People who glue boards, hang backdrops or tie down covers often have one hand on the work and only the other free for a clamp. They need a spring clamp that opens with a squeeze, closes by itself when let go, and holds for weeks without attention. It has to suit both thin sheet and ordinary boards, and it must not mark a finished surface.

The clamp lives in tool pouches, sheds and studios. It gets damp, is sometimes rained on, and is dropped. Users buy several at a time, so it has to be cheap, and they expect it to work for years without adjustment or oil. Nothing else has to mate with it, and no product standard applies.

| Need | Target or limit |
|---|---|
| Yearly volume | 500,000 |
| Factory cost | under 1.50 US dollars |
| Length, shut | 170 mm at most |
| Span over the handles, shut | 100 mm at most |
| Mass | 160 g at most |
| Opening at the jaw ends | 45 mm or more |
| Grip on thin sheet | 20 N or more |
| Grip on a 25 mm board, held anywhere up to 20 mm in | 40 N or more |
| Squeeze to open fully, at the middle of the handhold | 70 N at most |
| 25 mm board pushed in 20 mm | touches no hard surface |
| Life | 10,000 full openings, with the grip still within limits |
| Surroundings | damp, occasional rain, 0 to 40 °C |

# The design

**How much spring the hand allows**

The grip and squeeze limits pull against each other, so I start there. A screw would hold harder but needs a second hand. I take two arms that meet at a pivot without crossing, like a clothes peg: a spring pushes the handles apart and so presses the jaws together.

Of the 170 mm allowed I use about 150, to save mass, and share it between jaw and handle. If I split it equally, the tips are 75 mm from the pivot, and 40 N on a board needs 3,000 N mm. With a handhold of 48 mm, its middle is then only 51 mm from the pivot, so the hand needs 59 N just to lift off a 25 mm board. That leaves little for opening further. With the tips at 57 mm and the handle ends at 92 mm, the same grip needs about 2,300 N mm, or 34 N at a mid-grip 68 mm away. I take the unequal arms.

A 45 mm opening at this reach needs about 45° of turn. I set the pivot 20 mm from the back of each arm. The shut arms then stand at 33° to each other, and the handles can close through 50.6° before their ends meet. Shut, the handles span about 90 mm, which a hand can still reach round.

**A coil between the ears**

A compression spring between the handles, as far behind the pivot as the tips are ahead of it, would have to shorten by the full 45 mm opening. It would also stand loose among the fingers. A torsion coil round the pivot only has to twist, so I choose that.

It gets 3.2 mm patented spring wire (EN 10270-1 DH), 5.36 turns on a 20 mm mean diameter. The wire bends over 337 mm of coil plus a third of each 48.5 mm leg, 369 mm in all. The rate is 206,000 × 5.15 / 369 = 2,870 N mm per radian, or 50 N mm a degree. It is wound 31° when shut:

- Shut: 31 × 50 = 1,550 N mm, and 1,550 / 59 = 26 N where the noses touch.
- Fully open: 81.6 × 50 = 4,080 N mm, and 4,080 / 70 = 58 N at mid-grip, whose lever has grown to 70 mm as the handles close, or 48 N at 85 mm from the pivot.
- Wire stress fully open: 32 × 4,080 / (π × 3.2³) = 1,270 MPa on average, about 70% of the wire's least strength. On the jaw side of the coil, 10 mm further from the leg ends, it is about 1,530 MPa, so the first squeeze may leave a small set.

In the same coil, 2.5 mm wire gives only 19 N mm a degree. Wound to reach 2,300 N mm on a 25 mm board, it would be at 2,790 N mm and 1,820 MPa fully open, close to breaking. With 4 mm wire the travel alone would add some 6,200 N mm, and the hand limit is 70 × 70 = 4,900.

The coil is 21.4 mm long between inner ears 22 mm apart. Opening adds 0.14 turn, which makes it about 21.9 mm, so the room is used up.

**Arms from thin sheet**

Each arm is a channel in 1 mm DC01 drawing steel, with its open side toward the other arm. When the clamp holds thick work, a spring leg pushes on the handle with up to 4,080 / 48.5 = 84 N, 46 mm behind the pivot. At the front of the sunk panel, 22 mm behind the pivot, that makes about 2,050 N mm. A flat strip 24 mm wide would see 510 MPa there and fold. With walls 8 mm high the section modulus is about 29 mm³ and the stress about 70 MPa.

Sheet of 1.5 mm would add about 26 g in the two backs alone and break the mass limit. Glass-filled nylon would have to carry this moment for weeks. To keep it near 20 MPa I would need over three times the section, and pivot walls of 3 mm would make the clamp 8 mm wider round the same spring. Steel coil on a press suits the volume and the cost aim better.

The arms are blanked to outline, formed and embossed, pierced from the side through the ears, and zinc plated last, so that the cut edges are covered too. This asks for one thickness throughout, inside bend radii of at least a thickness, and shallow pressings with sloped walls.

Both arms are 24 mm wide at handle and jaw. Only the outer one swells, to 26.6 mm across its ears, which leaves 0.3 mm each side of the inner ears. One shape of grip and one of tip therefore fit both arms.

The spring legs need a seat. A rib in the middle of the handle is a groove from inside, and its closed end catches the cut end of the wire. The rib stands in a panel sunk 1 mm, so its crest is level with the back. These two seats hold the coil centred, though near full opening the handles converge and only friction keeps the wire from creeping forward; its 16.8 mm bore stays well clear of the rivet.

**Soft where it touches**

Handles and jaw ends get soft polyether TPU of about 80 Shore A, 1.1 mm thick outside. PVC is cheaper, but over weeks its plasticiser can stain lacquer. Push-on caps would need handling and could work loose. Dipping is simple, but the wire ends 2.4 mm inside the edge of the grip, and a dip would coat its seat. I mould the grip and tip over each arm in one shot, with a clear socket for the wire's end. The covers have 1° of draft and end square, where the mould shuts on the steel.

The tip is keyed through two 3 mm holes, and the grip by a finger dip about 2 mm deep and the rounded handle end. A V-shaped step lowers the back of the jaw by 1.1 mm, so the tip's skin lies flush.

A hollow tip would carry a board on its two rims alone, where the steel edges lie close under the skin. A 25 mm board pushed in would put 76 N on some 20 mm², or nearly 4 MPa, and soft wood crushes across the grain at about 2.5 MPa. So the tip fills the jaw between its walls and rises in a pad 18 mm wide and 11 mm long, 0.8 mm above the rims. I estimate that the pad sinks 0.6 mm at its rear, which keeps the rims off the work. Shut, the two pads stay 0.6 mm apart, so the noses still meet first. At up to 5 mm thick the pad cools slowly in the mould, which I accept.

**The pivot and putting it together**

A bolt and locknut would cost two parts and a tightening operation, and could pinch the ears. The cost aim decides for a semi-tubular rivet: cold-headed C10C, zinc plated, with a 4.8 mm shank in 5.0 mm holes. Its tail is rolled only until it touches, so the arms stay free.

The spring is coiled and bent on a wire former, stress relieved at 250 °C, zinc plated, and baked to drive out hydrogen.

The order is:

1. Mould the covers on the plated arms.
2. Lay the outer arm in a fixture and put in the spring.
3. Press the inner arm down, so that the legs skid along their grooves into the seats.
4. Line the holes up with a tapered pilot and follow it with the rivet.
5. Roll the tail.

**Against the brief**

- Volume: not shown. Press, wire former, heading and moulding tools suit it, but a million arms a year need covers, and the mould's cycle time and cavities are still to be worked out.
- Cost: not costed. Coil steel, shared covers, one-shot moulding and the rivet serve it, but parts, plating and assembly must be priced against the 1.50 dollars.
- Length: met, about 151 mm of the 170, with one arm lying flat.
- Handle span: met, about 90 mm of the 100.
- Mass: met, 138 g of the 160.
- Opening: met, 50 mm at the noses for the 45 asked. It is 38 mm at the rear of the tips.
- Grip on thin sheet: met, 26 N for the 20 asked. A set of 7° would still leave 20 N.
- Grip on a 25 mm board: met, about 48 N at the noses and 80 N when pushed in over the whole tips, for the 40 asked.
- Squeeze: met, 58 N at mid-grip of the 70 allowed.
- No hard surface: met. A 25 mm board meets the steel walls only when it is more than 30 mm in, and the brief asks for 20.
- Life: not shown. Curvature raises the 1,530 MPa to some 1,740 inside the coil, about 95% of the wire's least strength, which is too much to trust for 10,000 openings. The spring needs a fatigue sum and probably more turns between wider ears, then a test with an eye on hydrogen in the plated wire.
- Damp, drops and 0 to 40 °C: to be tested.
- No marks on a finished surface: not met on soft wood held only about 9 mm in, otherwise to be tested. The 80 N, the price of a firm hold on thin sheet, rests on about 18 × 6 mm of pad. That is 80 / 108 = 0.7 MPa on average and some 1.5 MPa at the pad's rear edge, against the 2.5 MPa that crushes soft wood. A 25 mm board only 9 mm in bears on just the front 1.6 mm of the pad: 60 / (18 × 1.6) = 2.1 MPa on average and some 3 MPa at the board's edge, which can mark soft wood. The TPU has no plasticiser to stain lacquer. Before release the pad's front must slope out toward the nose to spread that load, and both pad and TPU need a test of some weeks on soft wood and lacquer.

Some weak spots stay open. The spring is as large as its room allows, so 26 N shut can't grow much, and the coil stands 2.4 mm outside the rim of the ears, where it shows.

The walls run out toward the nose. Fully open on work held only by its edge, about 600 N mm acts on some 3.2 mm³ there, or 190 MPa. Soft drawing steel may begin to yield in that range, so this needs a test. So does crushing the handles against their stop: I estimate that some 200 N could leave a set at the finger dip. Higher walls at both places must be worked out before release. Moulding also costs more in tools than dipping would.

design.py (build123d, millimetres) builds the pieces and their assembly, and ends with product, the parts list, where each made piece names the folder of its shop programs. Its other words: bodies: what moves as one, the first standing still; joins: how the copies of a body hold; joints: a tree, each at 0 in the pose drawn; stops: copies that meet at the end of a range; springs: their two ends; order: each copy with the way it comes from, and how far; show: about six seconds of the product at work; set: formed after fitting; yearly: how many are made in a year; spec: the ratings, loads, sizes and flows of such a product.

FILE: design.py
"""Steel spring clamp, 150 mm: two pressed arms, a torsion spring, a rivet, soft grips and tips."""
from functools import cache
from math import asin, atan2, degrees, hypot, radians, sin, tan

from build123d import *


# Arm. Origin on the back below the pivot, x toward the tip, z into the channel.
SHEET, BEND_R = 1.0, 2.0  # the radius is the outer one
WIDTH = 24.0  # both arms, so that the same covers fit either
EAR_PLAY = 0.3  # each side
OUTER_W = WIDTH + 2 * (SHEET + EAR_PLAY)  # the outer arm swells to this across its ears
EAR_X, SWELL_X = 12.0, -34.0  # half length of the swell's flat, and where it runs out on the handle
HANDLE_END, JAW_END = -91.0, 56.0
PIVOT_Z, EAR_R, EAR_FLARE = 20.0, 9.2, 11.0
PIVOT_HOLE = 5.0
RAIL_Z, SCOOP_Z = 8.0, 8.5  # height of the walls behind and ahead of the ear
WAIST_X, CHEEK_X, TAPER, TAPER_R = -58.0, 30.0, 1.2, 50.0  # handle and jaw narrow from here
END_R = 5.0  # corners of the cup that ends the handle
PANEL_X, PANEL_L, PANEL_W, PANEL_R, PANEL_DEPTH = -41.5, 39.0, 16.5, 2.5, 1.0
RIB_X, RIB_L, RIB_R = -32.0, 26.0, 3.6  # from its front end; inside, it is the groove for the spring leg
GROOVE_L = 17.0  # under the grip the steel groove ends in a cup, the seat of the leg
VEE_X, VEE_ANGLE, VEE_STEP = 36.5, 42.0, 1.1
KEY_X, KEY_Y, KEY_D = 44.0, 4.5, 3.0  # holes that key the tip to the jaw
RAMP, CREST_R, ROOT_R = 35.0, 2.5, 1.5  # slope and radii of the pressings
REAR, FRONT, TOP = HANDLE_END - 14, JAW_END + 14, PIVOT_Z + 15  # room round the arm

# Side views as corners (x, z, radius): the finger dip in the back, and the edge of the walls
DIP = [(-63.5, 0, 5), (-69, 2.4, 9), (-83, 0, 18), (REAR, 3.3, 0)]
EAR_APEX = PIVOT_Z + EAR_R / sin(radians(EAR_FLARE))
HANDLE_EDGE = [(REAR, 3.3, 0), (-71, 7.2, 40), (-51, RAIL_Z, 40)]
EAR_EDGE = [((RAIL_Z - EAR_APEX) * tan(radians(EAR_FLARE)), RAIL_Z, 11), (0, EAR_APEX, EAR_R),
            ((EAR_APEX - SCOOP_Z) * tan(radians(EAR_FLARE)), SCOOP_Z, 12)]
JAW_EDGE = [(JAW_END, VEE_STEP + SHEET, 0), (52, 2.3, 8), (45, 4.3, 8)]  # the walls run out behind a flat nose

# Soft TPU, moulded over the arm, and so a little thicker than a dipped coat
SKIN, LINING, DRAFT = 1.1, 1.2, 1.0  # outside the channel, and inside the handle
GRIP_X, TIP_X = -44.0, 39.0  # where it ends
EDGE_PLAY = 0.05  # the mould lets a cut edge of the arm stand so much proud, and bites what is more
RIM_R, HOLLOW_R = 1.0, 1.0
NOSE, NOSE_R, TIP_BACK_R = 1.4, 2.0, 1.6
PAD_L, PAD_W, PAD_H, PAD_R = 11.0, 18.0, 0.8, 0.6  # between the walls of the jaw, and so much above the rims
SOCKET_R, SOCKET_Z, SOCKET_L, SOCKET_END_R = 2.3, 3.2, 4.5, 2.0

WIRE = 3.2
COIL_R, PITCH, WHOLE_TURNS = 10.0, 3.4, 5  # the coil fills the room between the ears
PRELOAD = 31.0  # degrees that it is wound up in the shut clamp
LEG_X, LEG_Z = RIB_X - GROOVE_L + RIB_R - 1, SHEET + WIRE / 2 + 0.05  # a leg's end, a little way up its cup
LEG_RUN, KNEE_RUN, KNEE_Y, KNEE_R = 7.0, 15.0, 2.0, 8.0  # the legs are set toward the middle

# Semi-tubular rivet with a 3/16 inch shank and a wide flat head
HEAD_D, HEAD_H, HEAD_R = 10.5, 1.5, 0.4
SHANK, BORE, BORE_DEPTH = 4.8, 3.6, 1.5
NECK_R, LEAD_R, CURL_R = 0.2, 0.3, 0.9  # under the head, the tail's lead-in, and the rolled tail


def outline(corners, depth=0.0):
    """A face from corners (u, v, radius), shrunk by depth."""
    with BuildSketch() as sketch:
        Polygon(*[c[:2] for c in corners], align=None)
        for u, v, radius in corners:
            if radius:
                fillet(sketch.vertices().sort_by_distance((u, v, 0))[0], radius)
        if depth:
            offset(amount=-depth, kind=Kind.INTERSECTION)
    return sketch.sketch


def across(corners, depth=0.0):
    """A side view, run right through the arm."""
    with BuildPart() as prism:
        with BuildSketch(Plane.XZ):
            add(outline(corners, depth))
        extrude(amount=2 * OUTER_W, both=True)
    return prism.part


def rim(part, way, open_x):
    """Where the walls meet the top (way 1) or the bottom (-1), but for the open end at open_x."""
    walls = [e for f in part.faces() if abs(f.normal_at().Z) < 0.1 and abs(f.center().X - open_x) > 0.5 for e in f.edges()]
    return [e for f in part.faces() if way * f.normal_at().Z > 0.5 for e in f.edges() if e in walls]


def edge_z(edge, x):
    """Height at x of the first straight of an edge."""
    (x0, z0, _), (x1, z1, _) = edge[:2]
    return z0 + (z1 - z0) * (x - x0) / (x1 - x0)


@cache
def below_edge(lift):
    """All that lies below the edge of the walls, raised by lift."""
    edge = [(FRONT, edge_z(JAW_EDGE, FRONT), 0), *JAW_EDGE[1:], *EAR_EDGE[::-1], *HANDLE_EDGE[::-1]]
    return across([(REAR, -TOP, 0), (FRONT, -TOP, 0), *edge], -lift)


def flank(width, end, end_r=0.0):
    """Corners (x, y, radius) of one side of an arm that is width across its ears, with the jaw run on to x = end."""
    y = WIDTH / 2
    swell = [(SWELL_X, y, TAPER_R), (-EAR_X, width / 2, TAPER_R), (EAR_X, width / 2, TAPER_R)] if width > WIDTH else []
    return [(HANDLE_END, y - TAPER, END_R), (WAIST_X, y, TAPER_R), *swell, (CHEEK_X, y, TAPER_R),
            (end, y - TAPER * (end - CHEEK_X) / (JAW_END - CHEEK_X), end_r)]


def plan(width, depth, end, end_r=0.0):
    """The arm seen from its back."""
    corners = flank(width, end, end_r)
    return outline(corners[::-1] + [(x, -y, r) for x, y, r in corners], depth)


def channel(width, depth, end, draft=0.0, floor=0.0):
    """The arm's form as a solid, depth inside its outer face, from the handle's cup to x = end."""
    (dip_x, _, dip_r), run = DIP[0], VEE_STEP / tan(radians(RAMP)) / 2
    back = [(REAR, 2 * TOP, 0), *DIP[:0:-1], (dip_x, floor, dip_r), (2 * FRONT, floor, 0), (2 * FRONT, 2 * TOP, 0)]
    step = [(-TOP, -TOP, 0), (TOP, -TOP, 0), (TOP, VEE_STEP, 0), (run, VEE_STEP, ROOT_R), (-run, 0, CREST_R), (-TOP, 0, 0)]
    with BuildPart() as form:
        with BuildSketch(Plane.XY.offset(-BEND_R)):
            add(plan(width, depth, 2 * FRONT))
        extrude(amount=TOP + BEND_R, taper=-draft)
        add(across(back, depth), mode=Mode.INTERSECT)
        split(bisect_by=Plane.YZ.offset(end), keep=Keep.BOTTOM)
        if end > VEE_X:
            for hand in (1, -1):
                add(Pos(VEE_X, 0) * Rot(Z=hand * (90 - VEE_ANGLE)) * across(step, -depth), mode=Mode.SUBTRACT)
        fillet(rim(form.part, -1, end), max(BEND_R - depth, HOLLOW_R))
    return form.part


def bead(x, z, length, radius):
    """A round-ended rod along x."""
    with BuildPart() as rod:
        with BuildSketch():
            SlotOverall(length, 2 * radius)
            split(bisect_by=Plane.XZ)
        revolve(axis=Axis.X)
    return Pos(x, 0, z) * rod.part


@cache
def pressed(width, depth, end=FRONT, draft=0.0, rib=GROOVE_L):
    """The channel with the sunk panel and its rib."""
    grow, root_r = depth * tan(radians(RAMP / 2)), ROOT_R + max(depth, 0)
    with BuildPart() as form:
        add(channel(width, depth, end, draft))
        with BuildSketch(Plane.XY.offset(depth)), Locations((PANEL_X, 0)):
            RectangleRounded(PANEL_L + 2 * grow, PANEL_W + 2 * grow, PANEL_R + grow)
        extrude(amount=PANEL_DEPTH, taper=90 - RAMP, mode=Mode.SUBTRACT)
        for z, radius in ((depth + PANEL_DEPTH, root_r), (depth, CREST_R - depth)):
            flat = form.faces().filter_by(Plane.XY).filter_by_position(Axis.Z, z - 0.01, z + 0.01).sort_by(SortBy.AREA)[-1]
            fillet((flat.inner_wires() or [flat.outer_wire()])[0].edges(), radius)
        add(bead(RIB_X - rib / 2, RIB_R, rib - 2 * depth, RIB_R - depth))
        fillet(form.edges(Select.NEW), root_r)
    return form.part


@cache
def arm(width, proud=0.0):
    with BuildPart() as part:
        add(pressed(width, 0))
        add(pressed(width, SHEET), mode=Mode.SUBTRACT)
        add(below_edge(proud), mode=Mode.INTERSECT)
        with BuildSketch(Plane.XY.offset(-SHEET)):
            add(plan(width, -SHEET - proud, JAW_END - SHEET, NOSE_R + SHEET))
        extrude(amount=TOP, mode=Mode.INTERSECT)
        with Locations(Plane.XZ * Pos(0, PIVOT_Z)):
            Cylinder(PIVOT_HOLE / 2, 2 * width, mode=Mode.SUBTRACT)
        with Locations((KEY_X, KEY_Y), (KEY_X, -KEY_Y)):
            Cylinder(KEY_D / 2, TOP, mode=Mode.SUBTRACT)
    return part.part


def socket(length):
    """The room for a leg's end, open down to the groove, and length past the end of the grip."""
    with BuildPart() as room:
        with BuildSketch(Plane.YZ.offset(GRIP_X - SOCKET_L)), Locations((0, SOCKET_Z / 2)):
            SlotCenterToCenter(SOCKET_Z, 2 * SOCKET_R, rotation=90)
        extrude(amount=SOCKET_L + length)
        fillet(room.edges().group_by(Axis.X)[0], SOCKET_END_R)
        add(pressed(WIDTH, SHEET), mode=Mode.INTERSECT)
    return room.part


@cache
def grip_form():
    """The grip with the steel still filled in."""
    with BuildPart() as form:
        add(pressed(WIDTH, -SKIN, 0, DRAFT, RIB_L))
        add(channel(WIDTH, SHEET + LINING, 0, DRAFT, floor=PANEL_DEPTH), mode=Mode.SUBTRACT)
        add(bead(GRIP_X, SOCKET_Z, 2 * (SOCKET_L + LINING), SOCKET_R + SKIN))
        fillet(form.edges(Select.NEW), HOLLOW_R)
        split(bisect_by=Plane.YZ.offset(GRIP_X), keep=Keep.BOTTOM)
        add(below_edge(SKIN), mode=Mode.INTERSECT)
        fillet(form.edges(Select.NEW).filter_by_position(Axis.X, REAR, GRIP_X - 0.1), RIM_R)
    return form.part


@cache
def tip_form():
    """The tip with the steel still filled in."""
    with BuildPart() as pad:
        with BuildSketch(Plane.XY.offset(VEE_STEP + SHEET + SKIN)), Locations((TIP_X, 0)):
            RectangleRounded(2 * PAD_L, PAD_W, NOSE_R)
        extrude(amount=TOP)
        split(bisect_by=Plane.YZ.offset(TIP_X))
        add(Pos(0, 0, PAD_H) * below_edge(SKIN), mode=Mode.INTERSECT)
        fillet(rim(pad.part, 1, TIP_X), PAD_R)
    with BuildPart() as form:
        with BuildSketch(Plane.XY.offset(VEE_STEP - SKIN)):
            add(plan(WIDTH, -SKIN, JAW_END + NOSE - SKIN, NOSE_R))
        extrude(amount=TOP, taper=-DRAFT)
        split(bisect_by=Plane.YZ.offset(TIP_X))
        add(below_edge(SKIN), mode=Mode.INTERSECT)
        fillet(rim(form.part, 1, TIP_X), RIM_R)
        fillet(rim(form.part, -1, TIP_X), TIP_BACK_R)
        add(pad)
    return form.part


def make_outer_arm():
    return arm(OUTER_W)


def make_inner_arm():
    return arm(WIDTH)


def make_grip():
    with BuildPart() as part:
        add(grip_form())
        add([arm(WIDTH, EDGE_PLAY), socket(1)], mode=Mode.SUBTRACT)
    return part.part


def make_tip():
    with BuildPart() as part:
        add(tip_form())
        add(arm(WIDTH, EDGE_PLAY), mode=Mode.SUBTRACT)
    return part.part


def tangent(x, z, radius):
    """Slope, in degrees, of the line from the pivot that grazes a circle at x, z of an arm."""
    return degrees(atan2(PIVOT_Z - z, abs(x)) - asin(radius / hypot(x, PIVOT_Z - z)))


def meet(edge, x):
    """Angle between the arms at which two soft rims, rounded about x, touch."""
    return 2 * tangent(x, edge_z(edge, x) + SKIN - RIM_R, RIM_R)


SHUT = meet(JAW_EDGE, JAW_END + NOSE - RIM_R)
TRAVEL = SHUT + meet(HANDLE_EDGE, HANDLE_END - SKIN + RIM_R)
LEG_SLOPE = tangent(LEG_X, LEG_Z, COIL_R)
TURNS = WHOLE_TURNS + (180 - SHUT - 2 * LEG_SLOPE) / 360


def leg():
    """Corners of the lower leg, from its end to the coil. The coil's axis is y, and x halves the shut clamp."""
    length = (LEG_X**2 + (PIVOT_Z - LEG_Z) ** 2 - COIL_R**2) ** 0.5
    y = -TURNS * PITCH / 2
    corners = [(-length, 0), (-KNEE_RUN, -KNEE_Y), (-LEG_RUN, y), (0, y)]
    return [Vector(x, y, -COIL_R).rotate(Axis.Y, -SHUT / 2 - LEG_SLOPE) for x, y in corners]


def make_spring():
    end, knee, heel, start = leg()
    foot = Vector(0, start.Y, 0)
    with BuildPart() as part:
        with BuildLine():
            FilletPolyline(end, knee, heel, start, radius=KNEE_R)
        with BuildSketch(Plane(end, z_dir=knee - end)):
            Circle(WIRE / 2)
        lower = sweep()
        with BuildLine():
            add(Plane(foot, start - foot, (0, 1, 0)) * Edge.make_helix(PITCH, TURNS * PITCH, COIL_R, lefthand=True))
        with BuildSketch(Plane(start, z_dir=start - heel)):
            Circle(WIRE / 2)
        sweep(is_frenet=True)
        add(lower.rotate(Axis.X, 180))
    return part.part


def rivet_profile(tail=0.0):
    """Half section (r, z) with a straight tail; the head bears on z = 0."""
    end, floor = -OUTER_W - tail, BORE_DEPTH - OUTER_W
    return [(0, HEAD_H, 0), (HEAD_D / 2, HEAD_H, HEAD_R), (HEAD_D / 2, 0, NECK_R), (SHANK / 2, 0, NECK_R),
            (SHANK / 2, end, LEAD_R if tail else 0), (BORE / 2, end, 0), (BORE / 2, floor, 0), (0, floor + BORE / 4, 0)]


def make_rivet():
    with BuildPart() as part:
        with BuildSketch(Plane.XZ):
            with Locations((BORE / 2 + CURL_R, -OUTER_W)):
                Circle(CURL_R)
                Circle(CURL_R - (SHANK - BORE) / 2, mode=Mode.SUBTRACT)
                Rectangle(2 * CURL_R, CURL_R, align=(Align.CENTER, Align.MIN), mode=Mode.SUBTRACT)
            add(outline(rivet_profile()))
        revolve(axis=Axis.Z)
    return part.part


LEAN = degrees(atan2(VEE_STEP, JAW_END - GRIP_X))
PIVOT = Pos(GRIP_X, 0) * Rot(Y=LEAN) * Pos(-GRIP_X, 0, SKIN + PIVOT_Z)
LOWER = PIVOT * Pos(0, 0, -PIVOT_Z)
UPPER = PIVOT * Rot(Y=SHUT) * Rot(X=180) * Pos(0, 0, -PIVOT_Z)

if __name__ == "__main__":
    assembly = Compound(children=[
        LOWER * make_outer_arm(),  # Outer arm-1
        LOWER * make_grip(),  # Outer grip-1
        LOWER * make_tip(),  # Outer tip-1
        UPPER * make_inner_arm(),  # Inner arm-1
        UPPER * make_grip(),  # Inner grip-1
        UPPER * make_tip(),  # Inner tip-1
        PIVOT * Rot(Y=SHUT / 2) * make_spring(),  # Spring-1
        PIVOT * Pos(0, -OUTER_W / 2) * Rot(X=90) * make_rivet(),  # Rivet-1
    ])

STEEL = {"material": "steel DC01", "finish": "zinc steel"}
SOFT = {"material": "TPU", "finish": "#c0181c plastic"}  # polyether without plasticiser, about 80 Shore A
BACK_OFF = (UPPER * Pos(-SOCKET_L, 0)).position - UPPER.position
product = {
    "name": "Spring clamp, 150 mm",
    "yearly": 500000,
    "pieces": {
        "Outer arm": {"folder": "outer_arm", **STEEL},
        "Inner arm": {"folder": "inner_arm", **STEEL},
        "Outer grip": {"folder": "grip", **SOFT},
        "Inner grip": {"folder": "grip", **SOFT},
        "Outer tip": {"folder": "tip", **SOFT},
        "Inner tip": {"folder": "tip", **SOFT},
        "Spring": {"folder": "spring", "material": "spring steel", "finish": "zinc steel"},  # wire EN 10270-1 DH
        "Rivet": {"folder": "rivet", "material": "cold-heading steel C10C", "finish": "zinc steel", "set": True},
    },
    "bodies": {"lower": ["Outer arm-1", "Outer grip-1", "Outer tip-1", "Rivet-1"],
               "upper": ["Inner arm-1", "Inner grip-1", "Inner tip-1"]},
    # The tail is rolled only until it touches, so the rivet is captive but may turn in both arms
    "joins": [["Rivet-1", "Outer arm-1", "stake"],
              *[[f"{side} {cover}-1", f"{side} arm-1", "overmould"] for side in ("Outer", "Inner") for cover in ("grip", "tip")]],
    "joints": [{"name": "open", "type": "hinge", "on": "lower", "moves": "upper", "at": PIVOT.position, "axis": [0, -1, 0], "range": [0, TRAVEL]}],
    "stops": [{"joint": "open", "at": 0, "between": ["Inner tip-1", "Outer tip-1"]},
              {"joint": "open", "at": TRAVEL, "between": ["Inner grip-1", "Outer grip-1"]}],
    # The legs butt into the cups that end the steel grooves, and these hold the coil centred round the rivet
    "springs": [{"copy": "Spring-1", "from": ["lower", (LOWER * Pos(LEG_X, 0, SHEET)).position],
                 "to": ["upper", (UPPER * Pos(LEG_X, 0, SHEET)).position]}],
    # A fixture presses the arms together: the legs skid into their cups, and a tapered pilot leads the rivet in
    "order": [
        *[{"group": side, "steps": [{"put": [f"{side} arm-1"]},
                                    {"put": [f"{side} grip-1"], "from": [-1, 0, 0], "travel": 50},
                                    {"put": [f"{side} tip-1"], "from": [1, 0, 0], "travel": 25}]} for side in ("Outer", "Inner")],
        {"put": ["@Outer"]},
        {"put": ["Spring-1"], "path": [[SOCKET_L + 1, 0, 0.1], [0, 0, 40]]},
        {"put": ["@Inner"], "path": [BACK_OFF, [0, 0, 50]]},
        {"put": ["Rivet-1"], "from": [0, -1, 0], "travel": 35},
    ],
    "spec": {"size": [150, None, None], "grams": 138,
             "loads": [{"joint": "open", "newtons": 50}]},  # by hand, against the spring and never against the work
    "show": [{"move": {"open": TRAVEL}, "seconds": 1.8}, {"move": {"open": 0}, "seconds": 1.2},
             {"move": {"open": TRAVEL / 2}, "seconds": 1.5}, {"move": {"open": 0}, "seconds": 1.2}],
}
